**Product brief: autonomous street sweeper robot**

**Who and why**
- City cleaning departments, buying by public tender, want squares and promenades swept daily while people are about.
- The machine drives itself and has no cab.
- We need 100 a year.

**What it must do**
- Sweep a width of at least 1.6 m, right up to walls and kerbs, and give way if it touches them.
- Pick up dust, leaves, cans and bottles up to 80 mm across, without blowing dust about.
- Carry 80 kg of debris in at least 55 L of usable space, and 60 L of water against dust.
- Work for 6 hours, then recharge within 8 hours from the depot's 58 V, 40 A chargers.
- Travel between sites at 6 km/h or more.
- Climb ramps of 20% fully loaded, and hold there.

**Size**
- At most 2.5 m long, 2.0 m wide and 1.9 m high, over everything.
- At most 600 kg empty.
- Turn round within a 4.5 m wide dead end.

**Safety**
- Stop before it reaches a person standing ahead, at every speed.
- Stop buttons at front and rear, acting through two independent channels.
- Withstand 300 N from someone leaning on the roof edge.

**Environment**
- Outdoors in sun and rain, on paving with puddles, posts and steps.

**Depot**
- One attendant takes the debris out by hand, without tools and with no more than 200 N. A hoist then empties it into a skip.

**Who makes it**
- A small builder of municipal vehicles, with its own metal shop.
- Large hard tools cannot be justified at this volume; small ones can.
- Assembly is by hand.

**Design reasoning**

**What the day's work asks for**

I start with energy and weight. On the flat, 680 kg rolling at 2% resistance needs 133 N, or about 150 W at walking pace. Picking up litter, holding down dust and running the electronics bring my mean to 1.3 kW. Six hours take 7.8 kWh. Lead batteries at about 30 usable Wh/kg would weigh 260 kg, nearly half the permitted mass. A lithium iron phosphate pack of 51.2 V and 200 Ah weighs 95 kg and suits the 58 V chargers. At 80% use it gives 10.24 × 0.8 / 1.3 = 6.3 h.

My budget is 480 kg empty. The pieces add up to nearer 542 kg, which must be checked on the scales, so I size drive and brakes for 680 kg loaded.

Could suction alone lift the litter? An inlet 590 mm wide and 80 mm high, at 20 m/s, passes 0.94 m³/s. At 2 kPa that is 1.9 kW before fan losses, more than my whole mean. So bristles do the lifting. Two outer and two inner disc brushes bring litter to a 300 × 590 mm roller, which throws it rearward. A 500 W fan only has to hold the dust, behind a 4 m² pleated filter.

**A bin where the axle wants to be**

The roller should throw low. Its bristles reach 300 mm above the ground and the bin's front wall ends at 260 mm. If the bin stood over a through axle at 200 mm, its floor would rise from 70 to about 240 mm, and the same depth would put the wall at 430 mm, above the frame's underside. So the bin takes the room between the rear wheels, and no rear axle crosses there.

Each wheel runs on a stub axle welded through an 8 mm side plate and both walls of a box runner. With 240 kg on a wheel, the 30 mm journal's shoulder, 35 mm from the tyre's middle, sees 82 N m and 31 MPa; a sideways scrub at 0.6 friction adds 283 N m and makes 138 MPa, under half the 355 of S355.

The twin-motor transaxle sits above the bin and drives each wheel by an 08B chain, 15 to 30 teeth. Climbing 20% takes 680 × 9.81 × 0.196 × 0.2 = 262 N m, and rolling adds 26. The two sides peak at 316 N m together. Each 10 N m spring brake holds 300 N m through the 30:1 reduction, so one side can hold the machine if its tyre grips at 0.57.

The bin leaves rearward on runners that fall 5.7°. Over 550 mm of travel it comes down 55 mm, exactly onto its own four wheels. A toggle latch and a low handle need no tools. Four eyes let the hoist carry it level, then tip it.

**Turning in a dead end**

With four wheels, the front pair steered to an effective 45°, the outer brush would sweep a 4.9 m circle. One front wheel at 70° on a 1,050 mm wheelbase puts the turning centre 382 mm from the middle, and the circle is 3.98 m. The inner rear wheel then almost stands still, which is why each side has its own motor. I estimate 60 N m to scrub the front tyre on the spot; the servo gives 100 N m through a 4:1 gear pair. Two taper roller bearings carry the kingpin.

**Brushes that meet walls and posts**

A rigid arm would tear something off. Each outer arm points 45° outward. A wall pushes it inward against a spring (147 N on a 95 mm lever, 14 N m). A post from ahead would only press it onto its outer stop, so the stops stand on a second plate, which turns back 35° once 27 N m is reached (415 N on 65 mm). That movement opens a switch and the machine backs off.

Self-locking actuators lift the arms: I estimate 40 N m of weight against 66 N m available. Their pins lie in 20 mm slots, so lowered brushes ride on the ground by their own weight. The roller and the inner pair float the same way. The roller's motor sits 124 mm ahead of the lift pivot and balances part of the roller.

The hood over the roller ends 110 mm up, so an 80 mm bottle passes under it, and a rubber flap trails below. To change the roller, the left skirt hatch, idler arm and roller door come off, and it slides out sideways.

**Frame and skins at a hundred a year**

The frame is 60 × 40 × 3 mm S235 tube with laser-cut plates, MIG welded. Spreading 680 kg over the wheelbase gives 876 N m, or 48 MPa in two rails. Folded and notched sheet locates itself for hand welding.

The large skins are vacuum-formed ABS, 4 mm thick, with 5 mm for the hood and 3 mm for the turret and the band below it, on inexpensive moulds. Their faces lean and their raised fields have sloping flanks, so they release. Flanged sleeves keep screw preload off the plastic. Only the brush motor cover gets an injection mould: it is small, two go on each machine, and its cone gives over 3° of draft. Motors, actuators, bearings, wheels, brushes and sensors are bought.

**Seeing, stopping and wiring**

A lidar stands on the mast under a steel hoop. A safety scanner looks ahead 195 mm above the ground, and contact strips back it up round the nose and at ankle height. A nose lidar looks for steps. Either stop button drops two contactors in series, removes drive torque and lets the spring brakes close, through both channels of a safety relay.

Power units stand on the right of the battery, control and pump on the left. Leads and hoses to the outer brushes hang in loops past the lift pivot and arch over the swing axis, so that no arm position pulls them taut.

I assemble upward: welded chassis, traction, steering, the inner brushes' frame, roller, outer arms, filter and fan, then tank, battery and electrics. The upper frame and shells follow, and the brushes and bin go in last.

**Checking against the brief**

The model that follows lacks four changes asked for below, to the bin's rear end for ramps, to the tail for contact, to the scanner's fields for creeping and to the tank's height for water; all hold up its release.

Swept width is met: the lowest bristle tips are 1,655 mm apart and the brushes span 1.80 m. How clean they sweep along walls and kerbs is to be tested. Overall length is 2.18 m (2.27 m with the arms pushed in), width 1.80 m (1.96 m with both pushed back) and height 1.64 m, all met. So is the turning circle, at about 4.0 m. Empty mass is met at 542 kg, subject to weighing. Top speed is met: 100 rpm on 400 mm wheels is 7.5 km/h.

The bin's volume is met, with about 62 L to its front wall. It comes out without tools, which is met; drawing and hoisting it with 80 kg inside is to be tested. Water isn't sure yet. A plain outlet, 55 mm above the base, would leave some 6 L behind, so a suction tube slopes from it to 6 mm above the tank's floor and leaves about 0.7 L. The tank is 465 mm tall and holds about 61 L, where 450 mm would hold 59 L; 61 − 0.7 = 60.3 L can be used. That is 0.3 L to spare, and 0.5 mm more wall takes 0.5 L, so the tank must grow taller. No more than 1 L may stay behind, which draining a full tank must show.

Six hours isn't shown: 6.3 h leaves 5% over an estimated draw, which a full shift must measure. Recharging is met: 200 Ah at 40 A takes 5 h plus the final taper.

On the 20% ramp, holding is met (600 N m from both brakes against 262), but a sharp foot is missed. The bin's rear wheels hang 55 mm up and 420 mm behind the axle, and touch where the slope breaks by more than about 13%. The bin's rear wheels must fold up by hand for driving, and from 270 mm behind the axle its floor and the side plates' lower corners must rise; the lost volume and the bin's pull have to be worked out again. Until then steeper ramps need an eased foot. Climbing isn't shown: the peak of 316 N m is under a tenth above the 288 needed, before chain losses, and for short climbs only. A loaded climb must be tested, and the motors' heat above their rated 208 N m worked out.

Stopping is to be tested. I estimate 0.93 m loaded from 2.1 m/s. Down a 20% ramp gravity takes 1.9 of the 3.6 m/s² behind that and makes it 1.6 m, so the scanner's field for that speed reaches 1.8 m, and the safety relay keeps to it even if the computer fails. Down any ramp the computer, which reads the slope from the inertial receiver, also limits speed to 0.5 m/s. That needs 0.15 m, and still under 0.25 m with a quarter less braking, inside the 0.5 m field for that speed. But 3.6 m/s² needs a friction of at least 0.52 under the rear tyres' 480 kg, so the fields must be set from stops on wet paving. Nearer than 0.5 m the relay still allows 0.3 m/s: there a person can be touched, which is a miss until a field stops the machine short of the brushes. Stop buttons and two channels are met. The roof-edge load is to be tested: with one hoop taking it all, a foot 6 mm thick would reach about 250 MPa at a bolt hole, just over the yield of 235, though the side rails bring in the other hoops. So the feet are 8 mm thick, for 250 × (6/8)² = 141 MPa.

Pick-up of bottles, dust, rain protection, heat in the sun, step detection and the bin's pull, which I put at 150 N, are all to be tested.

Giving way to walls is met by the arms while the bristles' friction stays under 202 / 452 = 0.45; rougher walls are to be tested. Posts set a limit. The brush centre moves back only 152 mm, less than the stopping distance at 1 m/s, so the scanner must find posts first. At the tail, giving way is missed: it has no contact strip, and even at the 0.3 m/s limit in reverse it could knock a child down. What carries a strip there, where the bin comes out, has to be worked out. It must get one that leaves the bin and its latch free to open, and that stands out past the handle and gives by more than the stopping distance, 0.07 m down a ramp. That adds about 0.1 m to the length, which makes 2.37 m with the arms pushed in.

design.py (build123d, millimetres) builds the pieces and their assembly, and ends with product, the parts list, where each made piece names the folder of its shop programs. Its other words: bodies: what moves as one, the first standing still; joins: how the copies of a body hold; joints: a tree, each at 0 in the pose drawn; stops: copies that meet at the end of a range; loops: pins that close a linkage; couples: gears, screws, belts and cables; followers: pushed along until they touch; rolls: how it runs on the floor; springs: their two ends; cables: drawn only; order: each copy with the way it comes from, and how far; show: about six seconds of the product at work; along: threaded on before the wire is fixed; pushed: stays until it is moved on; bends: pressed aside as the other moves; carries: the load of its use; yearly: how many are made in a year; spec: the ratings, loads, sizes and flows of such a product; drives: what moves each axis; tools: tool points with their payload; tolerances: datums, sizes and fits that matter, by piece. Part 1 of 7:

FILE: design.py
"""Cabless autonomous plaza sweeper. x points right, y forward and z up; the rear axle stands over the origin."""

import functools
import math

from build123d import *


# ---- Body
BELT, KNEE, ROOF = 370, 730, 992  # heights: top of the skirts, start of the crown, roof
HALF, TAIL = 492, -470  # half width and rear face at the belt
NOSE = 1280  # front face at the belt
SIDE_LEAN, TAIL_LEAN, NOSE_LEAN = 10, 6, 12
SIDE_CROWN, TAIL_CROWN, NOSE_CROWN = 92, 250, 560  # how far each face rolls in above the knee
WALL, HOOD_WALL, GAP, TRIM = 4, 5, 3, 0.1  # formed shells, the seams between them, and the play under a trimmed edge
TAIL_SEAM, NOSE_SEAM, HOOD_SEAM = -180, 946, 768
TAPE_T = 1  # foam tape, where plastic is bonded to metal
BUMPER_Z, BEAM_Z, BEAM_T, WING_SCREW_Y = (358, 450), 386, 6, 1040
EDGE_W, EDGE_H, EDGE_Z = 30, 26, 382  # safety contact edges
TOE_BAR, TOE_L, TOE_HANGER_X = (1300, 125), 560, 242
SCANNER_W, SCANNER_Y, SCANNER_WINDOW, SCANNER_BOLTS = 90, 1270, (36, 62), (110, 50)  # it scans 195 mm above the ground
SKIRT_Z, SKIRT_TAIL_Z = 140, 200  # lower edge at the flanks and beside the hopper

# ---- Tail; heights run up the leaning face from the belt
PANEL_W, PANEL_H, PANEL_R, PANEL_SEAL = 348, 304, 48, 14
PANEL_SCREWS = [(x, v) for x in (-164, 164) for v in (112, 245)]
LAMP_X, LAMP_V, SONAR_V = 253, (300, 200, 100), 38
LAMP_D, LAMP_BODY, SONAR_BODY = 84, 60, 18
BEZEL_W, BEZEL_H, BEZEL_V, BEZEL_T = 108, 344, 183, 5
INLET_V, INLET_BOSS, INLET_BODY = 188, 6, 42
NUMBER_PLATE, NUMBER_AT = (154, 48), (0, 116)
RATING_PLATE, RATING_AT = (96, 80), (122, 52)
STRIP_X, STRIP_LEAN, STRIP_W = 341, 3.5, 11
CORNER_SCREW_Y, CORNER_SCREW_Z, CORNER_SLEEVE_L = -240, (510, 700), 4.5  # the rear shell's fixings on the rear hoop

# ---- Flanks and nose, on their leaning faces
DOOR_Y, DOOR_V = (TAIL_SEAM + GAP, 939), (-50, 401)
ARCH_V, ARCH_R = -173, 218
HINGE_V, HINGE_PIN, HINGE_PITCH = (190, 335), (942.25, 7), 36
HINGE_LEAF_Y = 915
LOCK_AT, LOW_LOCK_AT, LOCK_BODY = (-125, 280), (640, 37), 22
DOOR_FIELD, DOOR_SWELL = [(-95, 160), (255, 160), (365, -25), (880, -25), (880, 388), (-95, 388)], 9
DOOR_TUBE, DOOR_TUBE_WALL, DOOR_TAPE_T = 20, 2, 2  # the aluminium frame inside each door
DOOR_RAIL_Y, DOOR_RAIL_V, DOOR_POST_Y = (-165, 900), (142, 389), (-96, 890)
VENT, VENT_AT, VENT_PITCH = (160, 164), (25, 266), 18
HEADLAMPS, NOSE_CAMERA, NOSE_STOP = [(-158, 260), (158, 260)], (0, 205), (0, 342)
GROUND_LIDAR = (0, 268)
NOSE_SONARS = [(-165, 135), (165, 135)]
HORN_AT, HORN_BODY = (0, 125), 30
FLANK_SONARS = [(580, -105), (880, -105)]
FLANK_CAMERA, CAMERA_BODY = (660, -105), 30
SKIRT_HATCH_SCREWS = [(240, -74), (528, -74), (528, -220)]
STAY_X, NOSE_SCREW_V, BUMPER_SCREW_V = 75, (125, 320), (42, 66)
BEARER_X, ROOF_SCREW_Y, TAB_Y, TAB_Z = 130, (440, 540), (-100, 600), 792
ANTENNAS = [(-65, 420), (65, 420), (0, 520)]

# ---- Turret and mast
PLATFORM_Z, PLATFORM_T = 918, 5
BAND_TOP, BAND_HALF, BAND_Y, BAND_LEAN = 1082, 262, (-278, 325), 12
BRIM_TOP, BRIM_IN, TURRET_TOP, TURRET_WALL = 1100, 8, 1412, 3
SCREEN_Y, SCREEN_LEAN = -192, 23  # foot and lean of the turret's rear face
TURRET_HALF, TURRET_FRONT = 223, 260
BULGE_HALF, BULGE_TOP = 233, 1325  # the raised panels on the turret's sides
BULGE_Y = (-85, 150)
SCREEN, SCREEN_V, KEY_V = (212, 120), 128, 268
PILLARS = [(x, y) for x in (-70, 70) for y in (-236, 288)]
REAR_STOP, STOP_HOLE = (160, -222), 22.5
BAND_EYE_Z, BAND_EYE_D, RANGER_X, RANGER = 1036, 76, 120, (58, 48)
SENSOR_WALL_Y = -252  # bracket behind the band
MAST_Y, MAST_TOP, GUARD_W, GUARD_D = 30, 1640, 180, 18
MAST_SCREWS = [(x, y) for x in (-52, 52) for y in (-48, 48)]
LIDAR_FOOT, LIDAR_BOLT_R = 35, 36
MAST_HEAD_T = 8

# ---- Chassis
TUBE_W, TUBE_H, TUBE_WALL = 40, 60, 3
RAIL_X, RAIL_Y, DECK_Z = 286, (-410, 1160), 380
RAIL_Z, FRAME_TOP = DECK_Z + TUBE_H / 2, DECK_Z + TUBE_H
TUNNEL, PLATE_T = RAIL_X + TUBE_W / 2, 8  # inner face and thickness of the side plates
PLATE_X = TUNNEL + PLATE_T
REAR_MEMBER_Y, FRONT_MEMBER_Y, MEMBER_Y = -390, 1140, (-20, 260, 580, 800, 960)
HOOP_Y, SKIRT_RIGGER_Y, RIGGER_END = (-200, 260, 960), 720, 462
HOOP_TUBE, HOOP_BEND, HOOP_FOOT_X, HOOP_IN, FRONT_HOOP_TOP, SIDE_RAIL_V = 30, 90, 415, 52, 840, 385
FOOT_T, FOOT_BOLT_X = 8, (340, 372)
RIB_T, RIB_BOLT_X, REAR_RIB_IN = 4, (398, 444), 2.8
PLATFORM_BOLT_X, TAIL_BOLT_X = 170, 166
BAY_Z, BAY_T, BAY_EDGE, BAY_GROMMET = 432, 1.5, 472, (365, 780)
LOOM_HOLE, TAIL_LOOM_AT = 20, (372, 315)

# ---- Traction
WHEEL_D, TYRE_W, TRACK = 400, 100, 790
WHEEL_CIRCLE, SPROCKET_CIRCLE = 100, 88  # 4 x M12 wheel bolts, 4 x M8 sprocket bolts
PITCH, CHAIN_ROLLER, TOOTH_W, LINK_H = 12.7, 8.51, 7.2, 11.4  # chain ISO 606 08B-1
WHEEL_CHAIN, ROLLER_CHAIN = (30, 15, 72), (15, 15, 76)  # teeth, teeth, links
SPROCKET_SEAT, SPROCKET_L = -63, 28  # hub's shoulder from the tyre's middle; length of a hubbed sprocket
PAD_T, AXLE_RISE, AXLE_Y, AXLE_BOLT_Y = 12, 48, 82, 55  # transaxle's seat, 1.8 mm nearer the wheels than a taut chain would hold it
TRACTION_MOTOR_AT = (35, 120)  # from the half shafts
RIDER_D, RIDER_ALONG, RIDER_TRAVEL = 50, 110, (5, 58)  # it takes up 23 mm of chain: 3.7 when new, the frame's scatter, and 2% of wear
CASE_R, CASE_H, CASE_T, CASE_POSTS = 70, 25, 1.5, [(0, 85), (130, 208)]  # about the wheel's axis
NIP_GUARD, NIP_GUARD_X, NIP_GUARD_SCREWS = (36, 148, 111), 345, [(17, -90), (17, 90)]  # over each driving sprocket
RING_FLOAT = 0.6  # each bearing spacer is so much longer than the outer rings' shoulders lie apart

# ---- Steering
WHEELBASE, FRONT_WHEEL_D, STEER_RANGE = 1050, 300, 70
FORK_GAP, CROWN_Z, CROWN_T = 124, 315, 12
STEER_PLATE_T, HOUSING_CIRCLE = 10, 110
CUP_Z, TAPER_T = (370.25, 432.75), 18.25  # shoulders and width of the 30207 bearings
MODULE, GEAR_TEETH, PINION_TEETH, GEAR_W, GEAR_Z, BACKLASH = 2.5, 72, 18, 20, 466, 0.15
PINION_X = MODULE * (GEAR_TEETH + PINION_TEETH) / 2
SERVO_Z, SERVO_BOLTS, SERVO_FOOT_X = 506, 72, 215
SERVO_FOOT, SERVO_DOWELS = ([(SERVO_FOOT_X, s * y) for s in (-1, 1)] for y in (30, 54))
POST_R, POST_D, CROWN_TAIL = 108, 28, 24
GEAR_GUARD_H, GEAR_GUARD_POSTS = 45, [(-82, 78), (125, -78)]
FOOT_GUARD_Y, FOOT_GUARD_Z, FOOT_GUARD_T = 158, 32, 3  # too low for a shoe, and clear of a 20% ramp

# ---- Roller
ROLLER_D, ROLLER_L, ROLLER_Y = 300, 590, 350
ROLLER_PIVOT, ROLLER_LIFT, ROLLER_DROP = (598, 185), 16, 9  # y and z; degrees, for 70 mm up, and 38 mm down as the bristles wear
ROLLER_WAY, ROLLER_DOOR_T, ROLLER_DOOR_SCREWS = ROLLER_D + 12, 3, [(215, 320), (485, 320)]
ROLLER_ARM_X, CHAIN_RISE, ROLLER_MOTOR_BOLTS = PLATE_X + 18, 16, 84
ROLLER_MOTOR_SLIDE = (-4, 10)  # from a taut new chain: back to close its link, and out for 2% of wear
ROLLER_LEVER, ROLLER_ANCHOR, CRANK_X = (703, 170), (720, 358), 10 - TUNNEL
DRIVE_PIN_X, DRIVE_PIN_L, DISC_SCREW_R, SPROCKET_PIN = ROLLER_L / 2 - 12, 60, 32, 14
UNIT_BOLTS, UNIT_L = 90, 33.3  # UCFL204
HOOD_Y, HOOD_EDGE, HOOD_R = 530, 110, 160  # a 90 mm bottle passes under the edge
HOOD_LIP, FLAP_TRAIL, FLAP_GRIP, FLAP_Z, FLAP_T = 38, 25, 14, 82, 4  # the lip turns in toward the roller, and the front flap trails from it
SIDE_FLAP_Y, CROSS_FLAP_X = (168, 290, 410, 520), (-240, -80, 80, 240)

# ---- Side brushes
BRUSH_D, BRUSH_H, BRUSH_TILT = 500, 95, 5
INNER_BRUSH_D, INNER_X, INNER_Y, INNER_TILT, INNER_T = 450, 350, 870, 3, 6
INNER_PIVOT, INNER_LIFT, INNER_DROP = (600, 222), 14, 4  # y and z; degrees, for 70 mm up, and 35 mm down at the working edge
INNER_LEVER, INNER_ANCHOR, CHEEK_X, INNER_BEAM_L = (752, 252), (MEMBER_Y[2], ROLLER_ANCHOR[1]), 40, 610
MOTOR_Z, MOTOR_BOLTS, BRUSH_CIRCLE = 127, 60, 80  # above the bristle tips
COVER_D, COVER_H, COVER_WALL, COVER_SCREW_R, COVER_EAR = (136, 112), 205, 2.5, 76, 3
GUARD_R, GUARD_T = 150, 5
ARM_PIVOT, ARM_LIFT, ARM_DROP = (450, WHEELBASE, 236), 18, 6  # degrees, for 75 mm clear under the bristles, and 55 mm down at the working edge
LIFT_L, SWING_L, SWING_HEADING = 150, 285, 45  # a wall swings the arm in at any friction below 0.57 on the trim, 0.45 on the bristles
SWING_RANGE, YIELD_RANGE = 45, 35  # the arm gives inward to a push from the side, and rearward to one from ahead
LIFT_TUBE_X, LUG_T, BOSS_D, BOSS_L, LIFT_T = (-129, 5), 6, 30, 50, 8  # from the pivot
ARM_LEVER, ARM_ANCHOR, ACTUATOR_X = (90, 62), (20, 253), -100  # from the pivot
SPRING_POST, SPRING_R, SPRING_Z, SPRING = (115, 311), 190, 29, (34, 4.5, 34)  # radius and angle about the swing axis; diameter, wire and coils
YIELD_POST, YIELD_ANCHOR, YIELD_SPRING_Z, YIELD_SPRING = (75, 152), (-60, -74), 46, (40, 6, 28)  # holds the arm out with 27 N m
SPRING_POST_D, YIELD_POST_D = 10, 14
YIELD_FINGER, ARM_SWITCH, YIELD_STOP_R = 176, (100, 178), 92
STOP_R, STOP_D, STOP_PIN, STOP_L, FINGER_W, SWING_T, NOZZLE_R = 60, 26, 16, 16, 24, 12, 126
ACTUATOR_SHUT, ACTUATOR_STROKE = 170, 50  # pin to pin
FLOAT = 20  # each actuator's pin lies in a slot: lowered, the brushes ride on the ground by their own weight

# ---- Hopper
HOPPER_W, HOPPER_T, HOPPER_TRAVEL = 600, 1.5, 550
BIN_W, SKID = 520, (20, 40, 2)  # the bin behind the face, and the tubes on its sides
RUNNER_Y, HOPPER_PLAY, HOPPER_SWITCH, LINER_T = (-395, 175), 1.5, (150, 271), 6
LINER_SCREWS, LINER_SET = [(8, y) for y in (-330, -130, 70)], 3  # the liners are set to the bin, within 3 mm a side
RUNNER_BORE, SILL_T, SILL_GAP, MOUTH_T = 40.2, 6, 1.5, 3
HOPPER_EYE_X = 198
FRONT_WALL_TOP, FRONT_EYE, FRONT_EYE_T = 260, (214, 280), 6  # the roller throws over this wall
RIM_SEAL, RIM_SEAL_X, RIM_SEAL_SHUT, SEAL_RAIL_T, CROSS_SEAL_Y = (20, 10), 248, 7, 2, (-420, -402)
RIM_SLOPE, TIE_Y, BACKING_T = 5.5, 40, 5
HOPPER_FLOOR, HOPPER_TOP, HOPPER_MOUTH = 70, 365, 180
HOPPER_LINE = [(-400, HOPPER_TOP), (-425, HOPPER_TOP), (TAIL, 302), (TAIL, 107), (-430, HOPPER_FLOOR), (150, HOPPER_FLOOR), (HOPPER_MOUTH, 135), (HOPPER_MOUTH, FRONT_WALL_TOP)]
LIP_FOOT, LIP_TOP = HOPPER_LINE[-3:-1]
HANDLE_W, HANDLE_OUT, HANDLE_D, HANDLE_Z, HANDLE_DROOP = 260, 62, 10, 140, 25
CASTOR_AT, CASTOR_D = (-420, 95), 80
FRONT_CASTOR_Y = 105
LATCH_Z, LATCH_PIVOT, LATCH_TRUNNION, BAIL_L, LATCH_OPEN = 272, 22, (-32, 29), 150, 90
BAIL_LEAN = 17  # draws the hopper forward and up, 3 mm past the lever's centre
LATCH_SCREWS = [(x, y) for x in (-46, -14) for y in (-14, 14)]

# ---- Filter and fan
FILTER_Y, FILTER, FILTER_H, SHELF_Z = -205, 300, 120, 110
BOX_IN, BOX_H, BOX_T, LID_T = 152, 332, 2, 3
BAFFLE_W, BAFFLE_SLOPE, BAFFLE_Z, BAFFLE_Y = 95, 55, 52, range(-99, 100, 66)
GASKET, GASKET_SHUT = 6, 4  # foam as cut and as squeezed; it is drawn as cut
BOX_BOLTS, BOX_FEET = ([(s * x, y) for s in (-1, 1) for y in (-110, 110)] for x in (170, 198))
HATCH_SCREWS = [(x, z) for x in (-100, 100) for z in (98, 252)]
LID_Z = DECK_Z + BOX_H + GASKET_SHUT + LID_T
TAIL_TOP_BOLTS = [(110, 280), (-110, 280)]  # on the box's rear plate
BOBBINS, BOBBIN_H, SHAKER_LEDGE_T = (260, 36), 15, 5
FAN_Y, SCROLL_H, IMPELLER_D, EYE_D, BLADES, BLADE_H = -115, 104, 220, 120, 8, 84
SCROLL_LINE, SCROLL_RADII = [(-160, 166), (150, 166), (150, -135), (-122, -135), (-122, 62), (-160, 62)], (150, 135, 115, 2)
FAN_PLATE_CIRCLE, FAN_MOTOR_BOLTS, SHAKER_BOLTS = 244, 64, 90

# ---- Battery, water and electrics
TRAY_Y, TRAY_T = (200, 940), 4
TRAY_TOP = FRAME_TOP + TRAY_T
BATTERY, BATTERY_Y = (450, 380, 375), 395
BATTERY_BOLTS = [(x, y) for x in (-243, 243) for y in (-95, 95)]
TANK, TANK_Y, TANK_WALL, NECK_Y, NECK_D = (510, 284, 465), 772, 5, -68, 70
TANK_OUTLET, LEVEL_AT = (80, 55), (60, 100)
SUCTION_SLOPE, SUCTION_GAP = 13, 6  # the outlet's tube slopes down to so far above the tank's floor
STRAP_X, STRAP_FOOT_Y, STRAP_T = 190, 157, 2
PANEL_X, PANEL_T, PANEL_BOLT_Y, PANEL_TOP = 265, 5, (320, 610, 770), 790
CONTROL_BOX, CONTROL_AT, CONTROL_POSTS = (380, 250, 83), (-485, 595), (352, 222)
GLAND_X, SUPPLY_GLAND_X, GLAND_Z = (-140, -70, 0, 70, 140), -105, 58
LOOM_HOLES = [TAIL_LOOM_AT, *((PANEL_X + GLAND_Z, x - CONTROL_AT[0]) for x in GLAND_X)]
BOARD, BOARD_AT, BOARD_HOLES = (200, 100), (-80, 42), (190, 90)
POWER_UNITS = {  # size, and places on the right panel
    "Traction driver": ((180, 120, 55), [(390, 715)]),
    "Motor driver": ((125, 90, 40), [(570, 730), (715, 730), (860, 730)]),
    "Brush driver": ((125, 80, 36), [(715, 610), (860, 610)]),
    "Converter 24 V": ((125, 80, 45), [(570, 610)]),
    "Converter 12 V": ((100, 60, 32), [(860, 500)]),
    "Fuse block": ((200, 56, 36), [(660, 500)]),
    "Contactor": ((84, 56, 64), [(445, 585), (470, 500)]),
    "Precharge resistor": ((84, 28, 18), [(445, 634)]),
    "Main fuse": ((84, 36, 34), [(345, 585)]),
    "Charge fuse": ((84, 32, 34), [(345, 630)]),
    "Isolator": ((90, 64, 50), [(350, 500)]),
}
CONTROL_UNITS = {  # size, and places in the control box
    "Computer": ((150, 105, 52), [(103, 35)]),
    "Safety relay": ((150, 45, 58), [(85, -80)]),
    "Navigation receiver": ((120, 62, 30), [(-82, -76)]),
}
SOCKETS, LEDGE, SOCKET_DEPTH = {"Computer": (10, 2), "Safety relay": (10, 2), "Navigation receiver": (4, 1)}, 12, 6
PUMP_AT, PUMP_BOLTS = (-745, 640), 64

# ---- Standard parts
CLEAR = {3: 3.4, 4: 4.5, 5: 5.5, 6: 6.6, 8: 9, 10: 11, 12: 13.5}  # ISO 273
COARSE = {3: 0.5, 4: 0.7, 5: 0.8, 6: 1, 8: 1.25, 10: 1.5, 12: 1.75, 16: 2, 20: 2.5}
HEXAGON = {4: (7, 2.8, 3.2), 5: (8, 3.5, 4.7), 6: (10, 4, 5.2), 8: (13, 5.3, 6.8), 10: (16, 6.4, 8.4), 12: (18, 7.5, 10.8), 16: (24, 10, 14.8), 20: (30, 12.5, 18)}  # flats, head, nut
BUTTON = {3: (5.7, 1.65, 2), 4: (7.6, 2.2, 2.5), 5: (9.5, 2.75, 3), 6: (10.5, 3.3, 4)}  # head, its height, key
SLEEVED, SLEEVE_LIP = {5: 8, 6: 9}, 1  # hole for a screw in a compression limiter, and the limiter's flange
BEARING_GRIP = 0.03  # greatest interference of an outer ring in its bore, as for M7
CLINCH = {5: (6.4, 8.7, 2), 6: (8.7, 11, 4)}  # shank, body, its height
RIVET_NUT = (9, 9.9, 11.5)  # M6: body, countersunk head, length once set
KEYS = {14: (5, 9.3), 16: (5, 10.3), 20: (6, 12.8), 30: (8, 18.3)}  # DIN 6885: width, and the floor of the hub's keyway from the axis

UP, DOWN, RIGHT, LEFT, AHEAD, ASTERN = (0, 0, 1), (0, 0, -1), (1, 0, 0), (-1, 0, 0), (0, 1, 0), (0, -1, 0)
CUT = Mode.SUBTRACT


# ======== Features that many pieces share


def sin(angle):
    return math.sin(math.radians(angle))


def cos(angle):
    return math.cos(math.radians(angle))


def tan(angle):
    return math.tan(math.radians(angle))


def polar(radius, angle):
    return radius * cos(angle), radius * sin(angle)


def circle_of(radius, count, start=0):
    return [polar(radius, start + 360 * k / count) for k in range(count)]


def corners(across, along=None):
    return [(x * across / 2, y * (along or across) / 2) for x in (-1, 1) for y in (-1, 1)]


def aim(at, way, x_dir=None):
    """A place whose z points along way."""
    return Location(Plane(origin=at, x_dir=x_dir, z_dir=way))


def block(x, y, z, mode=Mode.ADD):
    """A box between two values on each axis; one value stands for plus and minus."""
    spans = [sorted(v) if isinstance(v, tuple) else (-v, v) for v in (x, y, z)]
    with Locations(tuple((a + b) / 2 for a, b in spans)):
        Box(*(b - a for a, b in spans), mode=mode)


def rod(d, z0, z1, at=((0, 0),), mode=Mode.ADD):
    with Locations(*at), Locations((0, 0, (z0 + z1) / 2)):
        Cylinder(d / 2, abs(z1 - z0), mode=mode)


def holes(d, at, depth=15):
    with Locations(*at):
        Hole(d / 2, depth)


def nut_holes(at):
    """Holes for rivet nuts in a tube's wall; each place's z points out of the tube."""
    with Locations(*at):
        CounterSinkHole(RIVET_NUT[0] / 2, RIVET_NUT[1] / 2, TUBE_WALL + 1, 90)


def outline(points, radius=0):
    """A sketch through points; a third number, or radius, rounds the corner."""
    flat = [p[:2] for p in points]
    clockwise = sum(a[0] * b[1] - a[1] * b[0] for a, b in zip(flat, flat[1:] + flat[:1])) < 0
    with BuildSketch() as sketch:
        Polygon(*(flat[::-1] if clockwise else flat), align=None)
        for p in points:
            if r := p[2] if len(p) > 2 else radius:
                fillet(sketch.vertices().sort_by_distance((*p[:2], 0))[0], r)
    return sketch.sketch


def rounded(width, height, radius, at=(0, 0)):
    with BuildSketch() as sketch, Locations(at):
        RectangleRounded(width, height, radius)
    return sketch.sketch


def slots(length, width, at, angle=0):
    with BuildSketch() as sketch, Locations(*at):
        SlotOverall(length, width, rotation=angle)
    return sketch.sketch


def slot_from(start, way, travel, width):
    """The slot in which a pin travels from start along way."""
    way = Vector(way).normalized()
    return slots(travel + width, width, [Vector(start) + way * (travel / 2)], math.degrees(math.atan2(way.Y, way.X)))


def prism(sketch, z0, z1, on=Plane.XY, mode=Mode.ADD):
    extrude(Plane(on.location if isinstance(on, Plane) else on).offset(z0) * sketch, z1 - z0, mode=mode)


def turned(points, mode=Mode.ADD):
    """A body of revolution about z from (radius, z) points."""
    revolve(Plane.XZ * outline(points), Axis.Z, mode=mode)


def stepped(start, steps, lead=0.5, mode=Mode.ADD):
    """A shaft or, cut, a bore about z from (diameter, end) steps, with a lead-in at both ends."""
    points, z = [], start
    for d, end in steps:
        points += [(d / 2, z), (d / 2, end)]
        z = end
    out = lead if mode == CUT else -lead
    first, last = points[0][0], points[-1][0]
    turned([(0, start), (first + out, start), (first, start + lead), *points[1:-1], (last, z - lead), (last + out, z), (0, z)], mode)


def blind(d, z, depth):
    """A tapped hole on the axis, from the end face at z; a negative depth runs down."""
    core = d - COARSE[d]
    rod(d, z, z + depth, mode=CUT)
    rod(round(core, 1), z, z + depth + math.copysign(4 * COARSE[d], depth), mode=CUT)


def keyway(bore):
    width, floor = KEYS[bore]
    block((0, floor), width / 2, 600, CUT)


def sheet_faces(points, thick, radii=None):
    """The two faces of bent sheet that lies to the left of the line through points, as corners with their radii."""
    line = [Vector(p) for p in points]
    ways = [(b - a).normalized() for a, b in zip(line, line[1:])]
    lefts = [Vector(-w.Y, w.X) for w in ways]
    back = [p + (m + n) * (thick / (1 + m.dot(n))) for p, m, n in zip(line, lefts[:1] + lefts, lefts + lefts[-1:])]
    inside = radii or [thick if thick < 3 else 1.5 * thick] * (len(line) - 2)
    turns = [a.cross(b).Z > 0 for a, b in zip(ways, ways[1:])]
    near = [0, *(r + thick * left for r, left in zip(inside, turns)), 0]
    far = [0, *(r + thick * (not left) for r, left in zip(inside, turns)), 0]
    return [[(p.X, p.Y, r) for p, r in zip(*face)] for face in ((line, near), (back, far))]


def fold(points, thick, span, on=Plane.YZ, radii=None):
    """Bent sheet, drawn on a plane and extruded over span."""
    near, far = sheet_faces(points, thick, radii)
    prism(outline(near + far[::-1]), *(span if isinstance(span, tuple) else (-span, span)), on)


def box_tube(width, height, span, on):
    prism(rounded(width, height, 2 * TUBE_WALL), *span, on)
    prism(rounded(width - 2 * TUBE_WALL, height - 2 * TUBE_WALL, TUBE_WALL), *span, on, CUT)


def bent(points, radius, section):
    """Rod or tube along a line in the XZ plane."""
    line = [Vector(x, 0, z) for x, z in points]
    with BuildLine() as path:
        FilletPolyline(*line, radius=radius)
    sweep(Plane(line[0], x_dir=AHEAD, z_dir=line[1] - line[0]) * section, path.wire())


def disc(d, bore=0):
    with BuildSketch() as sketch:
        Circle(d / 2)
        if bore:
            Circle(bore / 2, mode=CUT)
    return sketch.sketch


def top_edges(builder):
    return builder.faces().sort_by(Axis.Z)[-1].outer_wire().edges()


# ======== The skin

TAIL_FACE = Pos(0, TAIL, BELT) * Rot(90 - TAIL_LEAN, 0, 0)
NOSE_FACE = Pos(0, NOSE, BELT) * Rot(0, 0, 180) * Rot(90 - NOSE_LEAN, 0, 0)
SIDE_FACE = Pos(HALF, 0, BELT) * Rot(0, 0, 90) * Rot(90 - SIDE_LEAN, 0, 0)
SCREEN_FACE = Pos(0, SCREEN_Y, BRIM_TOP) * Rot(90 - SCREEN_LEAN, 0, 0)
CORNER_VIEW = Rot(0, 0, 45) * Rot(90, 0, 0)


def corner(x, y, across, along, full):
    """Control points of the curve that rounds the corner (x, y) over across and along."""
    return [Vector(x + across, y), Vector(x + (1 - full) * across, y), Vector(x, y + (1 - full) * along), Vector(x, y + along)]


def quarters(z, half, back, front, tail, nose, full=0.58):
    """The right-hand corners of a level section; tail and nose give their width and length."""
    return corner(half, back, -tail[0], tail[1], full), corner(half, front, -nose[0], -nose[1], full)


def inner_corner(outer, below, rise, wall):
    """The corner that leaves an even wall under outer, one wall lower; below is the same corner, lower by rise."""

    def at(t):
        weights = [math.comb(3, k) * t**k * (1 - t) ** (3 - k) for k in range(4)]
        tangent = sum((math.comb(2, k) * t**k * (1 - t) ** (2 - k) * (outer[k + 1] - outer[k]) for k in range(3)), Vector())
        inward = Vector(-tangent.Y, tangent.X).normalized() * math.copysign(1, outer[3].Y - outer[0].Y)
        run = sum(w * (p - q).dot(inward) for w, p, q in zip(weights, outer, below))
        return weights, inward, wall * math.tan(math.atan2(rise, run) / 2)

    first, last = (inward * inset for _, inward, inset in map(at, (0, 1)))
    (a, b, e), (c, d, f) = ((w[1] * n.X, w[2] * n.Y, inset - n.dot((w[0] + w[1]) * first + (w[2] + w[3]) * last)) for w, n, inset in map(at, (0.3, 0.7)))
    slide = Vector(e * d - b * f, a * f - e * c) / (a * d - b * c)
    return [p + shift for p, shift in zip(outer, (first, first + (slide.X, 0), last + (0, slide.Y), last))]


def plan(z, right_corners):
    with BuildSketch(Plane.XY.offset(z)) as section:
        with BuildLine():
            rear, fore = ([Bezier(*((s * p.X, p.Y) for p in points)) for s in (1, -1)] for points in right_corners)
            for a, b in (rear, fore):
                Line(a @ 0, b @ 0)
            for a, b in zip(rear, fore):
                Line(a @ 1, b @ 1)
        make_face()
    return section.sketch


def sections(row, levels, wall):
    """The sections of a body at its levels or, with a wall, those of the room inside it."""
    found = []
    for level in levels:
        below, here = row(level - 0.0001), row(level)
        found.append(plan(here[0] - wall, [inner_corner(a, b, here[0] - below[0], wall) for a, b in zip(quarters(*here), quarters(*below))]))
    return found


def skin_row(z):
    """Height, half width, back, front and corners of the body."""
    rise = z - BELT
    crown = max(z - KNEE, 0) / (ROOF - KNEE)
    bow = 1 - math.sqrt(max(1 - crown**2, 0))
    return (
        z,
        HALF - rise * tan(SIDE_LEAN) - SIDE_CROWN * bow,
        TAIL + rise * tan(TAIL_LEAN) + TAIL_CROWN * bow,
        NOSE - rise * tan(NOSE_LEAN) - NOSE_CROWN * bow,
        (140 - 0.09 * rise, 340 - 0.1 * rise - 140 * bow),
        (280 - 0.17 * rise - 40 * bow, 400 - 0.2 * rise + 250 * crown**2),
    )


def tail_inside(z):
    return skin_row(z)[2] + (WALL + TAPE_T) / cos(TAIL_LEAN), z


def nose_inside(z):
    return skin_row(z)[3] - WALL / cos(NOSE_LEAN), z


def flank_inside(z, depth):
    return HALF - (z - BELT) * tan(SIDE_LEAN) - depth / cos(SIDE_LEAN), z


@functools.cache
def skin(wall=0):
    with BuildPart() as body:
        loft(sections(skin_row, (80, KNEE), wall), ruled=True)
        loft(sections(skin_row, [KNEE + (ROOF - KNEE) * sin(a) for a in range(0, 91, 6)], wall))
    return body.part


@functools.cache
def skin_wall(wall=WALL):
    with BuildPart() as shell:
        add(skin())
        add(skin(wall), mode=CUT)
    return shell.part


def band_row(z, inset=0):
    out = (BAND_TOP - z) * tan(BAND_LEAN) - inset
    ends = (BAND_TOP - z) * tan(BAND_LEAN / 2) - inset
    return z, BAND_HALF + out, BAND_Y[0] - ends, BAND_Y[1] + ends, (225 + out, 225 + ends), (225 + out, 225 + ends), 0.72


def turret_row(z):
    rise = z - BRIM_TOP
    half = TURRET_HALF - 0.25 * rise - 0.0005 * rise**2
    return z, half, SCREEN_Y + rise * tan(SCREEN_LEAN), TURRET_FRONT - 0.15 * rise - 0.0009 * rise**2, (0.3 * half - 14, 0.7 * half - 20), (0.7 * half, 0.8 * half)


def bulge_row(z):
    rise = z - BRIM_TOP
    return z, BULGE_HALF - 0.15 * rise - 0.0008 * rise**2, BULGE_Y[0] + 0.25 * rise, BULGE_Y[1] - 0.25 * rise, (45, 45), (45, 45)


def band_opening():
    """The hole in the roof that the band stands in."""
    return plan(0, quarters(*band_row(970, -GAP - 2)))


def filler_opening():
    return Pos(0, TANK_Y + NECK_Y) * disc(NECK_D + 20)


def panel_outline(grow=0):
    return rounded(PANEL_W + 2 * grow, 2 * (PANEL_H + grow), PANEL_R + grow)


LAMP_SPOTS = [(s * LAMP_X, v) for s in (1, -1) for v in LAMP_V]
STRIP_LEADS = [(s * (STRIP_X - 90 * tan(STRIP_LEAN)), 90) for s in (1, -1)]
TAIL_SONARS = [(s * LAMP_X, SONAR_V) for s in (1, -1)]
NOSE_SCREWS = [(s * STAY_X, v) for s in (1, -1) for v in NOSE_SCREW_V]
BUMPER_SCREWS = [(s * STAY_X, v) for s in (1, -1) for v in BUMPER_SCREW_V]
BUMPER_LEAD = (170, 6)
ROOF_SCREWS = [(s * BEARER_X, y, ROOF) for s in (1, -1) for y in ROOF_SCREW_Y]
TAB_SLOPE = (skin_row(TAB_Z - 1)[1] - skin_row(TAB_Z + 1)[1]) / 2
TAB_SCREWS = [aim((s * skin_row(TAB_Z)[1], y, TAB_Z), (s, 0, TAB_SLOPE)) for s in (1, -1) for y in TAB_Y]


def crease(z):
    """Where the right light strip lies on the skin, and the skin's normal there."""
    ray = Axis((STRIP_X - (z - BELT) * tan(STRIP_LEAN), -700, z), AHEAD)
    return min(skin().find_intersection_points(ray), key=lambda hit: hit[0].Y)


@functools.cache
def corner_screws():
    """Where the rear shell's wings are screwed to the rear hoop"""
    hits = [max(skin().find_intersection_points(Axis((600, CORNER_SCREW_Y, z), LEFT)), key=lambda hit: hit[0].X) for z in CORNER_SCREW_Z]
    return pair(*(aim(spot, out, Vector(AHEAD) - out * out.Y) for spot, out in hits))


def make_rear_shell():
    with BuildPart() as shell:
        add(skin_wall())
        block(600, (-600, TAIL_SEAM), (BELT, 1100), Mode.INTERSECT)
        prism(panel_outline(PANEL_SEAL), -20, 20, TAIL_FACE, CUT)
        prism(band_opening(), 900, 1100, mode=CUT)
        with Locations(TAIL_FACE):
            holes(LAMP_BODY + 1, LAMP_SPOTS)
            holes(SONAR_BODY + 1, TAIL_SONARS)
            holes(7, STRIP_LEADS)
        holes(SLEEVED[6], corner_screws())
    return shell.part


def make_hood():
    with BuildPart() as hood:
        add(skin_wall(HOOD_WALL))
        block(600, (TAIL_SEAM + GAP, 1400), (HOOD_SEAM, 1100), Mode.INTERSECT)
        prism(band_opening(), 900, 1100, mode=CUT)
        prism(filler_opening(), 900, 1100, mode=CUT)
        holes(17, [(*p, ROOF) for p in ANTENNAS])
        holes(SLEEVED[6], ROOF_SCREWS + TAB_SCREWS)
    return hood.part


def make_front_shell():
    with BuildPart() as shell:
        add(skin_wall())
        block(600, (NOSE_SEAM, 1400), (BUMPER_Z[1] + GAP, HOOD_SEAM - GAP), Mode.INTERSECT)
        with Locations(NOSE_FACE):
            holes(LAMP_BODY + 1, HEADLAMPS)
            holes(SONAR_BODY + 1, NOSE_SONARS)
            holes(CAMERA_BODY + 1, [NOSE_CAMERA, GROUND_LIDAR])
            holes(HORN_BODY + 1, [HORN_AT])
            holes(STOP_HOLE, [NOSE_STOP])
            holes(SLEEVED[6], NOSE_SCREWS)
    return shell.part


@functools.cache
def wing_screws():
    """Where the bumper's ends are screwed to its beam"""
    spot, normal = min(skin().find_intersection_points(Axis((600, WING_SCREW_Y, BEAM_Z + 32), LEFT)), key=lambda hit: -hit[0].X)
    outs = [Vector(s * normal.X, normal.Y, normal.Z) for s in (1, -1)]
    return [aim((s * spot.X, spot.Y, spot.Z), out, Vector(UP).cross(out)) for s, out in zip((1, -1), outs)]


def make_bumper():
    with BuildPart() as bumper:
        add(skin_wall())
        block(600, (NOSE_SEAM, 1400), BUMPER_Z, Mode.INTERSECT)
        with Locations(NOSE_FACE):
            holes(SLEEVED[6], BUMPER_SCREWS)
            holes(7.5, [BUMPER_LEAD])
        holes(SLEEVED[6], wing_screws())
    return bumper.part


def make_roof_seal():
    """A collar round the band that laps over the roof"""
    with BuildPart() as seal:
        add(Pos(0, 0, GAP) * skin())
        prism(plan(0, quarters(*band_row(970, -14))), 900, 1100, mode=Mode.INTERSECT)
        add(skin(), mode=CUT)
        add(band_body(0), mode=CUT)
    return seal.part


def make_filler_seal():
    """It grips the tank's neck and laps over the roof, so that rain and overfill run off outside"""
    with BuildPart() as seal:
        add(Pos(0, 0, GAP) * skin())
        prism(Pos(0, TANK_Y + NECK_Y) * disc(NECK_D + 50, NECK_D - 1), 900, 1100, mode=Mode.INTERSECT)
        add(skin(), mode=CUT)
    return seal.part


def skirt_sweep():
    """What is trimmed from a rear skirt's lower edge, seen across the corner."""
    return outline([(-180, SKIRT_TAIL_Z), (-75, SKIRT_TAIL_Z, 60), (50, SKIRT_Z + 16, 200), (190, SKIRT_Z - 8), (190, 100), (-180, 100)])


@functools.cache
def make_right_rear_skirt():
    with BuildPart() as skirt:
        add(skin_wall())
        block((TUNNEL, 600), (-600, TAIL_SEAM), (SKIRT_Z, BELT - 1), Mode.INTERSECT)
        prism(skirt_sweep(), 300, 800, CORNER_VIEW, CUT)
    return skirt.part


def other_hand(piece):
    with BuildPart() as twin:
        add(piece)
        mirror(about=Plane.YZ, mode=Mode.REPLACE)
    return twin.part


def make_left_rear_skirt():
    return other_hand(make_right_rear_skirt())


@functools.cache
def make_light_strip():
    """The right one of the two flexible strips that run up the tail's creases."""
    half = [(-0.1, STRIP_W / 2 - 2), (1, STRIP_W / 2), (4.7, STRIP_W / 2), (5.9, STRIP_W / 2 - 1.2)]
    with BuildPart() as strip:
        stations = []
        for z in (208, 290, 380, 470, 560, 650, 730, 790, 840, 880, 915, 940, 958, 970):
            spot, normal = crease(z)
            along = normal.cross(Vector(cos(STRIP_LEAN), 0, sin(STRIP_LEAN)))
            stations.append(Plane(spot, x_dir=normal, z_dir=along) * outline(half + [(x, -y) for x, y in half[::-1]]))
        loft(stations)
    return strip.part


def swell(sketch, height, inset, radius):
    """A raised field of a formed panel, with flanks at 45 degrees; inset gives its inner face."""
    with BuildSketch() as foot:
        add(sketch)
        if inset:
            offset(amount=-inset * tan(22.5))
    with BuildPart() as field:
        extrude(Plane.XY.offset(-inset) * foot.sketch, height, taper=45)
        fillet(top_edges(field), radius - inset)
    return field.part


def door_body(inset):
    with BuildSketch() as brow:
        with BuildLine(mode=Mode.PRIVATE):
            arc = CenterArc((0, ARCH_V), ARCH_R + 44, 42, 76)
        SlotArc(arc, 76)
    with BuildPart() as body:
        block((DOOR_Y[0] - 40, DOOR_Y[1] + 40), (DOOR_V[0] - 40, DOOR_V[1] + 40), (-24 - inset, -inset))
        add(swell(outline(DOOR_FIELD, 45), DOOR_SWELL, inset, 16))
        add(swell(brow.sketch, 22, inset, 16))
    return body.part


def door_cutouts():
    with BuildSketch() as cuts:
        with Locations((0, ARCH_V)):
            Circle(ARCH_R)
        add(rounded(VENT[0] + 5, VENT[1] + 5, 4, VENT_AT))
    return cuts.sketch


DOOR_SCREWS = [(HINGE_LEAF_Y, v + s * HINGE_PITCH / 2) for v in HINGE_V for s in (-1, 1)]


@functools.cache
def make_right_door():
    with BuildPart() as door:
        add(door_body(0))
        add(door_body(WALL), mode=CUT)
        block(DOOR_Y, DOOR_V, 100, Mode.INTERSECT)
        prism(door_cutouts(), -10, 40, mode=CUT)
        holes(LOCK_BODY + 0.5, [LOCK_AT, (*LOW_LOCK_AT, DOOR_SWELL)])
        holes(SLEEVED[6], DOOR_SCREWS)
    return door.part


def make_left_door():
    return other_hand(make_right_door())


def door_tube(span, on):
    bore = DOOR_TUBE - 2 * DOOR_TUBE_WALL
    with BuildPart() as tube:
        prism(rounded(DOOR_TUBE, DOOR_TUBE, DOOR_TUBE_WALL + 1) - rounded(bore, bore, 1), *span, on)
    return tube.part


def make_door_rail():
    return door_tube(DOOR_RAIL_Y, Plane.YZ)


def make_door_post():
    return door_tube((DOOR_RAIL_V[0] + DOOR_TUBE / 2, DOOR_RAIL_V[1] - DOOR_TUBE / 2), ALONG_Y)


def make_door_tape():
    """It lies between the frame and the flat of the door, and lets the door grow in the sun"""
    w = DOOR_TUBE / 2
    with BuildPart() as tape:
        for v in DOOR_RAIL_V:
            block(DOOR_RAIL_Y, (v - w, v + w), (0, DOOR_TAPE_T))
        for y in DOOR_POST_Y:
            block((y - w, y + w), DOOR_RAIL_V, (0, DOOR_TAPE_T))
        prism(outline(DOOR_FIELD, 45), 0, DOOR_TAPE_T, mode=CUT)
    return tape.part


def make_door_vent():
    """Its blades overlap and fall outward, so that rain runs off"""
    (w, h), depth = VENT, 20
    with BuildPart() as vent:
        prism(rounded(w + 26, h + 26, 8), 0, 2)
        prism(rounded(w + 4, h + 4, 4), -depth, 0)
        block(w / 2, h / 2, (-depth, 2), CUT)
        for v in range(-h // 2, h // 2 - depth - 4, VENT_PITCH):
            prism(outline([(v - 1, 2), (v + 2, 2), (v + depth + 4, -depth), (v + depth + 1, -depth)]), -w / 2, w / 2, Plane.YZ)
        block(w / 2, (h / 2 - depth - 1, h / 2), (0, 2))
    return vent.part


def panel_body(inset):
    with BuildPart() as body:
        block(PANEL_W / 2 + 40, (-40, PANEL_H + 40), (-24 - inset, -inset))
        add(swell(rounded(146, 88, 18, (0, INLET_V)), INLET_BOSS, inset, 9))
    return body.part


def panel_trim():
    w = PANEL_W / 2
    return outline([(-w, 0), (-58, 0), (-52, 74, 10), (52, 74, 10), (58, 0), (w, 0), (w, PANEL_H, PANEL_R), (-w, PANEL_H, PANEL_R)])


def make_tail_panel():
    with BuildPart() as panel:
        add(panel_body(0))
        add(panel_body(WALL), mode=CUT)
        prism(panel_trim(), -20, 20, mode=Mode.INTERSECT)
        holes(INLET_BODY + 1, [(0, INLET_V)])
        holes(SLEEVED[5], PANEL_SCREWS)
    return panel.part


def make_panel_seal():
    with BuildPart() as seal:
        prism(panel_outline(PANEL_SEAL - 0.5), 0, 5)
        prism(panel_outline(0.5), 0, 5, mode=CUT)
        block(300, (-400, 0), 10, CUT)
    return seal.part


def make_lamp_bezel():
    with BuildPart() as bezel:
        prism(slots(BEZEL_H, BEZEL_W, [(0, BEZEL_V)], 90), 0, BEZEL_T)
        holes(LAMP_BODY + 1, [(0, v) for v in LAMP_V])
        holes(SONAR_BODY + 1, [(0, SONAR_V)])
    return bezel.part


def make_number_plate():
    with BuildPart() as plate:
        prism(rounded(*NUMBER_PLATE, 5), 0, 1.5)
    return plate.part


def make_rating_plate():
    with BuildPart() as plate:
        prism(rounded(*RATING_PLATE, 3), 0, 1.5)
    return plate.part


BAND_FOOT = PLATFORM_Z + PLATFORM_T


def band_body(inset, foot=BAND_FOOT - 20):
    with BuildPart() as body:
        loft(sections(band_row, (foot, BAND_TOP), inset))
        fillet(top_edges(body), 8 - inset)
    return body.part


def band_windows():
    with BuildSketch() as windows:
        with Locations((0, BAND_EYE_Z)):
            Circle(BAND_EYE_D / 2 + 0.5)
        add(rounded(RANGER[0] + 2, RANGER[1] + 2, 6, (RANGER_X, BAND_EYE_Z + 4)))
    return windows.sketch


def band_hatch():
    return rounded(400, 400, 90, (0, 25))


def make_band():
    with BuildPart() as band:
        add(band_body(0, BAND_FOOT + TRIM))
        add(band_body(TURRET_WALL), mode=CUT)
        prism(band_hatch(), BAND_TOP - 10, BAND_TOP + 1, mode=CUT)
        holes(17, [(*p, BAND_TOP) for p in PILLARS], 5)
        holes(40, [(*REAR_STOP, BAND_TOP)], 5)
        prism(band_windows(), 240, 320, Plane.XZ, CUT)
    return band.part


def turret_body(inset):
    with BuildPart() as tower:
        loft(sections(turret_row, range(TURRET_TOP - 328, TURRET_TOP + 1, 82), inset))
        fillet(top_edges(tower), 8 - inset)
    with BuildPart() as bulges:
        loft(sections(bulge_row, range(BULGE_TOP - 240, BULGE_TOP + 1, 80), inset))
        fillet(top_edges(bulges), 20 - inset)
    with BuildPart() as body:
        loft(sections(lambda z: band_row(z, BRIM_IN), (BAND_TOP - 15, BRIM_TOP), inset))
        fillet(top_edges(body), 7 - inset)
        add(tower.part)
        add(bulges.part)
        fillet(body.faces().filter_by(Plane.XY).sort_by(Axis.Z)[1].inner_wires()[0].edges(), 6 + inset)
    return body.part


def screen_window(grow=0):
    return rounded(SCREEN[0] + 2 * grow, SCREEN[1] + 2 * grow, 4 + grow, (0, SCREEN_V))


def make_turret():
    with BuildPart() as turret:
        add(turret_body(0))
        add(turret_body(TURRET_WALL), mode=CUT)
        block(400, 400, (BAND_TOP + TRIM, 1500), Mode.INTERSECT)
        prism(screen_window(1), -10, 10, SCREEN_FACE, CUT)
        holes(19.5, [SCREEN_FACE * Pos(0, KEY_V)], 10)
        holes(SLEEVED[6], [(*p, BRIM_TOP) for p in PILLARS], 5)
        holes(7, [(x, MAST_Y + y, TURRET_TOP) for x, y in MAST_SCREWS], 5)
        holes(STOP_HOLE, [(*REAR_STOP, BRIM_TOP)], 5)
        holes(90, [(0, MAST_Y, TURRET_TOP)], 5)
    return turret.part


def face_plate_outline(grow=0):
    return outline([(-138 - grow, 60 - grow), (138 + grow, 60 - grow), (100 + grow, 236 + grow), (-100 - grow, 236 + grow)], 6)


def make_screen_bezel():
    with BuildPart() as bezel:
        prism(outline([(-162, 28), (162, 28), (128, 205, 300), (82, 316), (-82, 316), (-128, 205, 300)], 14), 0, 8)
        prism(face_plate_outline(0.5), 0, 8, mode=CUT)
        holes(19.5, [(0, KEY_V)])
    return bezel.part


def make_face_plate():
    with BuildPart() as plate:
        prism(face_plate_outline(), 0, 3)
        prism(screen_window(0.5), 0, 3, mode=CUT)
    return plate.part


def make_screen():
    with BuildPart() as screen:
        prism(screen_window(), -TURRET_WALL - TAPE_T, 3)
        prism(screen_window(12), -TURRET_WALL - 3, -TURRET_WALL - TAPE_T)
        prism(screen_window(-1), -32, -TURRET_WALL - 3)
    return screen.part


GUARD_X, GUARD_BEND, MAST_PLATE_T = (GUARD_W - GUARD_D) / 2, 24, 6
GUARD_H = MAST_TOP - TURRET_TOP - MAST_PLATE_T - GUARD_D / 2
GUARD_LINE = [(-GUARD_X, 0), (-GUARD_X, GUARD_H), (GUARD_X, GUARD_H), (GUARD_X, 0)]


def make_guard_hoop():
    with BuildPart() as hoop:
        bent(GUARD_LINE, GUARD_BEND, disc(GUARD_D))
    return hoop.part


# ======== Chassis: MIG welded, then powder coated

ALONG_Y = Plane((0, 0, 0), x_dir=LEFT, z_dir=AHEAD)
MEMBER_HALF = RAIL_X - TUBE_W / 2
FILTER_AT = Pos(0, FILTER_Y, DECK_Z)
SKIRT_BRACKET_AT = TAIL_FACE * Pos(PLATE_X, -85, -WALL)
SKIRT_BRACKET_BOLTS = [aim((3, y, -108), RIGHT) for y in (-32, 32)]
RIB_NUTS = [aim((x - TUNNEL, TUBE_W / 2, 0), AHEAD) for x in RIB_BOLT_X]
TAIL_NUTS = [aim((s * TAIL_BOLT_X, -TUBE_W / 2, 0), ASTERN) for s in (1, -1)]
RUNNER_NUTS = [Pos(*p, TUBE_H / 2) for p in LINER_SCREWS]
RUNNER_SLOPE = math.degrees(math.asin((CASTOR_AT[1] - CASTOR_D / 2) / HOPPER_TRAVEL))  # lets the hopper down onto its wheels
RUNNER_AT = Pos(0, 0, WHEEL_D / 2) * Rot(RUNNER_SLOPE, 0, 0)


def make_rail():
    with BuildPart() as rail:
        box_tube(TUBE_W, TUBE_H, RAIL_Y, ALONG_Y)
        nut_holes([(0, y, TUBE_H / 2) for y in PANEL_BOLT_Y])
    return rail.part


def make_cross_member(nuts=()):
    with BuildPart() as member:
        box_tube(TUBE_W, TUBE_H, (-MEMBER_HALF, MEMBER_HALF), Plane.YZ)
        if nuts:
            nut_holes(nuts)
    return member.part


def make_rear_member():
    return make_cross_member(TAIL_NUTS)


def make_front_member():
    return make_cross_member([aim((s * STAY_X, 0, -TUBE_H / 2), DOWN) for s in (1, -1)])


def make_outrigger():
    with BuildPart() as rigger:
        box_tube(TUBE_W, TUBE_H, (0, RIGGER_END - TUNNEL), Plane.YZ)
        holes(CLEAR[8], [(x - TUNNEL, 0) for x in FOOT_BOLT_X], 40)
        nut_holes(RIB_NUTS)
    return rigger.part

def make_front_outrigger():
    with BuildPart() as rigger:
        box_tube(TUBE_W, TUBE_H, (0, RIGGER_END - TUNNEL), Plane.YZ)
        holes(CLEAR[8], [(x - TUNNEL, 0) for x in FOOT_BOLT_X], 40)
    return rigger.part


def make_side_plate():
    """Drawn with x along the machine and y upward."""
    low, high, w = HOPPER_FLOOR - 12, DECK_Z + 40, TUBE_W / 2 + 1.5
    notches = [p for y in HOOP_Y[1::-1] for p in ((y + w, high), (y + w, DECK_Z, 4), (y - w, DECK_Z, 4), (y - w, high))]
    back, front, top = ROLLER_Y - ROLLER_WAY / 2, ROLLER_Y + ROLLER_WAY / 2, (ROLLER_D + ROLLER_WAY) / 2
    roller_way = [(back, low), (back, top, 100), (front, top, 100), (front, low)]
    with BuildPart() as plate:
        prism(outline([(-372, low, 10), *roller_way, (HOOD_Y + 12, low, 10), (635, 160, 20), (635, high, 5), *notches, (RAIL_Y[0], high, 5), (RAIL_Y[0], 200, 20), (-372, 150, 20)]), 0, PLATE_T)
        holes(40.3, [(0, WHEEL_D / 2)])
        holes(23, [ROLLER_PIVOT])
        holes(12.5, [HOPPER_SWITCH])
        prism(slot_from(rider_at(RIDER_TRAVEL[0]) + (0, WHEEL_D / 2), RIDER_WAY, RIDER_TRAVEL[1] - RIDER_TRAVEL[0], CLEAR[10]), 0, PLATE_T, mode=CUT)
        holes(6, [(y, z + WHEEL_D / 2) for y, z in CASE_POSTS])
        holes(6, [(y, FLAP_Z) for y in SIDE_FLAP_Y[::3]] + ROLLER_DOOR_SCREWS + [tuple((SKIRT_BRACKET_AT * b).position)[1:] for b in SKIRT_BRACKET_BOLTS])
    return plate.part


def make_roller_door():
    """Shuts the side plate's opening, through which the roller is changed; drawn about the flap's screws."""
    back, front, low, top, slot = SIDE_FLAP_Y[0] - 12, SIDE_FLAP_Y[-1] + 12, -24, 332 - FLAP_Z, 240 - FLAP_Z
    shaft_way = [(ROLLER_Y - 20, low), (ROLLER_Y - 20, slot, 16), (ROLLER_Y + 26, slot, 16), (ROLLER_Y + 26, low)]
    with BuildPart() as door:
        prism(outline([(back, low, 5), *shaft_way, (front, low, 5), (front, top, 30), (back + 26, top, 20), (back + 26, 46, 20), (back, 20, 20)]), 0, ROLLER_DOOR_T)
        holes(7, [(y, 0) for y in SIDE_FLAP_Y[::3]] + [(y, z - FLAP_Z) for y, z in ROLLER_DOOR_SCREWS])
        holes(CLINCH[6][0], [(y, 0) for y in SIDE_FLAP_Y[1:3]])
    return door.part


def make_slot_seal():
    """Shuts the roller door's slot; the shaft parts its slit as it rises and falls. Drawn about the shaft."""
    low = FLAP_Z + 12 - ROLLER_D / 2
    with BuildPart() as seal:
        prism(outline([(-40, low), (46, low), (46, 110), (-40, 110)], 5), 0, 2)
        prism(slot_from((0, low), (0, 1), 85 - low, 1.5), 0, 2, mode=CUT)
        holes(27, [(0, 0)])
    return seal.part


HOOD_TIP = (HOOD_Y - HOOD_LIP * sin(FLAP_TRAIL), HOOD_EDGE - DECK_Z)
FRONT_FLAP_AT = Pos(0, *HOOD_TIP) * Rot(-FLAP_TRAIL, 0, 0) * Location(ALONG_Y) * Pos(0, FLAP_GRIP)  # on the deck


def make_deck():
    """The roof of the hopper's tunnel. It curves down round the roller, and leads what the bristles throw up and back into the hopper."""
    with BuildPart() as deck:
        fold([HOOD_TIP, (HOOD_Y, HOOD_TIP[1] + HOOD_LIP * cos(FLAP_TRAIL)), (HOOD_Y, 0), (-425, 0)], 3, TUNNEL, radii=(4.5, HOOD_R))
        prism(rounded(270, 270, 20, (0, FILTER_Y)), -5, 1, mode=CUT)
        holes(CLINCH[6][0], [(x, FILTER_Y + y) for x, y in BOX_FEET] + [FRONT_FLAP_AT * Pos(x, 0) for x in CROSS_FLAP_X])
    return deck.part


def make_runner():
    """Carries the hopper. The stub axle runs through both its walls, so that it spreads the wheel's moment along the side plate."""
    with BuildPart() as runner:
        box_tube(TUBE_W, TUBE_H, RUNNER_Y, ALONG_Y)
        holes(RUNNER_BORE, [aim((0, 0, 0), RIGHT)], TUBE_W)
        nut_holes(RUNNER_NUTS + [aim((*p, -TUBE_H / 2), DOWN) for p in LINER_SCREWS])  # the lower ones drain it
    return runner.part


def make_runner_liner():
    """It stands out over the runner and centres the bin; its tapered end leads it in, and its slots take up the weldments' widths."""
    (back, front), inner, outer = RUNNER_Y, BIN_W / 2 + HOPPER_PLAY - RAIL_X, TUBE_W / 2 - LINER_SET
    with BuildPart() as liner:
        prism(outline([(inner + 8, back), (outer, back), (outer, front), (inner, front), (inner, back + 40)], 3), -LINER_T / 2, LINER_T / 2)
        for x, y in LINER_SCREWS:
            prism(slot_from((x - LINER_SET, y), (1, 0), TUBE_W, 8), -LINER_T, LINER_T, mode=CUT)
    return liner.part


def make_mouth_cheek():
    """Shuts the tunnel beside the bin, which stops against it; drawn from the side plate inward, with y upward."""
    with BuildPart() as cheek:
        block((0, TUNNEL - BIN_W / 2 + 6), (LIP_TOP[1] - DECK_Z, -3), (0, MOUTH_T))
    return cheek.part


def make_sill():
    """Ties the side plates' lower edges together under the bin's mouth, and carries the flap behind the roller."""
    with BuildPart() as sill:
        block(TUNNEL, (-18, 57), (0, SILL_T))
        holes(6, [(x, 0) for x in CROSS_FLAP_X])
    return sill.part


def bay_sheet(back, front):
    """Sheet between two outriggers, which keeps spray out of the body; drawn from the rear one's root."""
    block((0, BAY_EDGE - TUNNEL), (TUBE_W / 2, front - back - TUBE_W / 2), (0, BAY_T))


def make_mudguard():
    with BuildPart() as guard:
        bay_sheet(*HOOP_Y[:2])
        prism(rounded(2 * (PLATE_T + CASE_H + 2), 138, 4, (0, AXLE_Y - 1 - HOOP_Y[0])), 0, BAY_T, mode=CUT)  # the chain case's mouth
        holes(CLINCH[6][0], [(NIP_GUARD_X + x - TUNNEL, AXLE_Y + y - HOOP_Y[0]) for x, y in NIP_GUARD_SCREWS])
    return guard.part
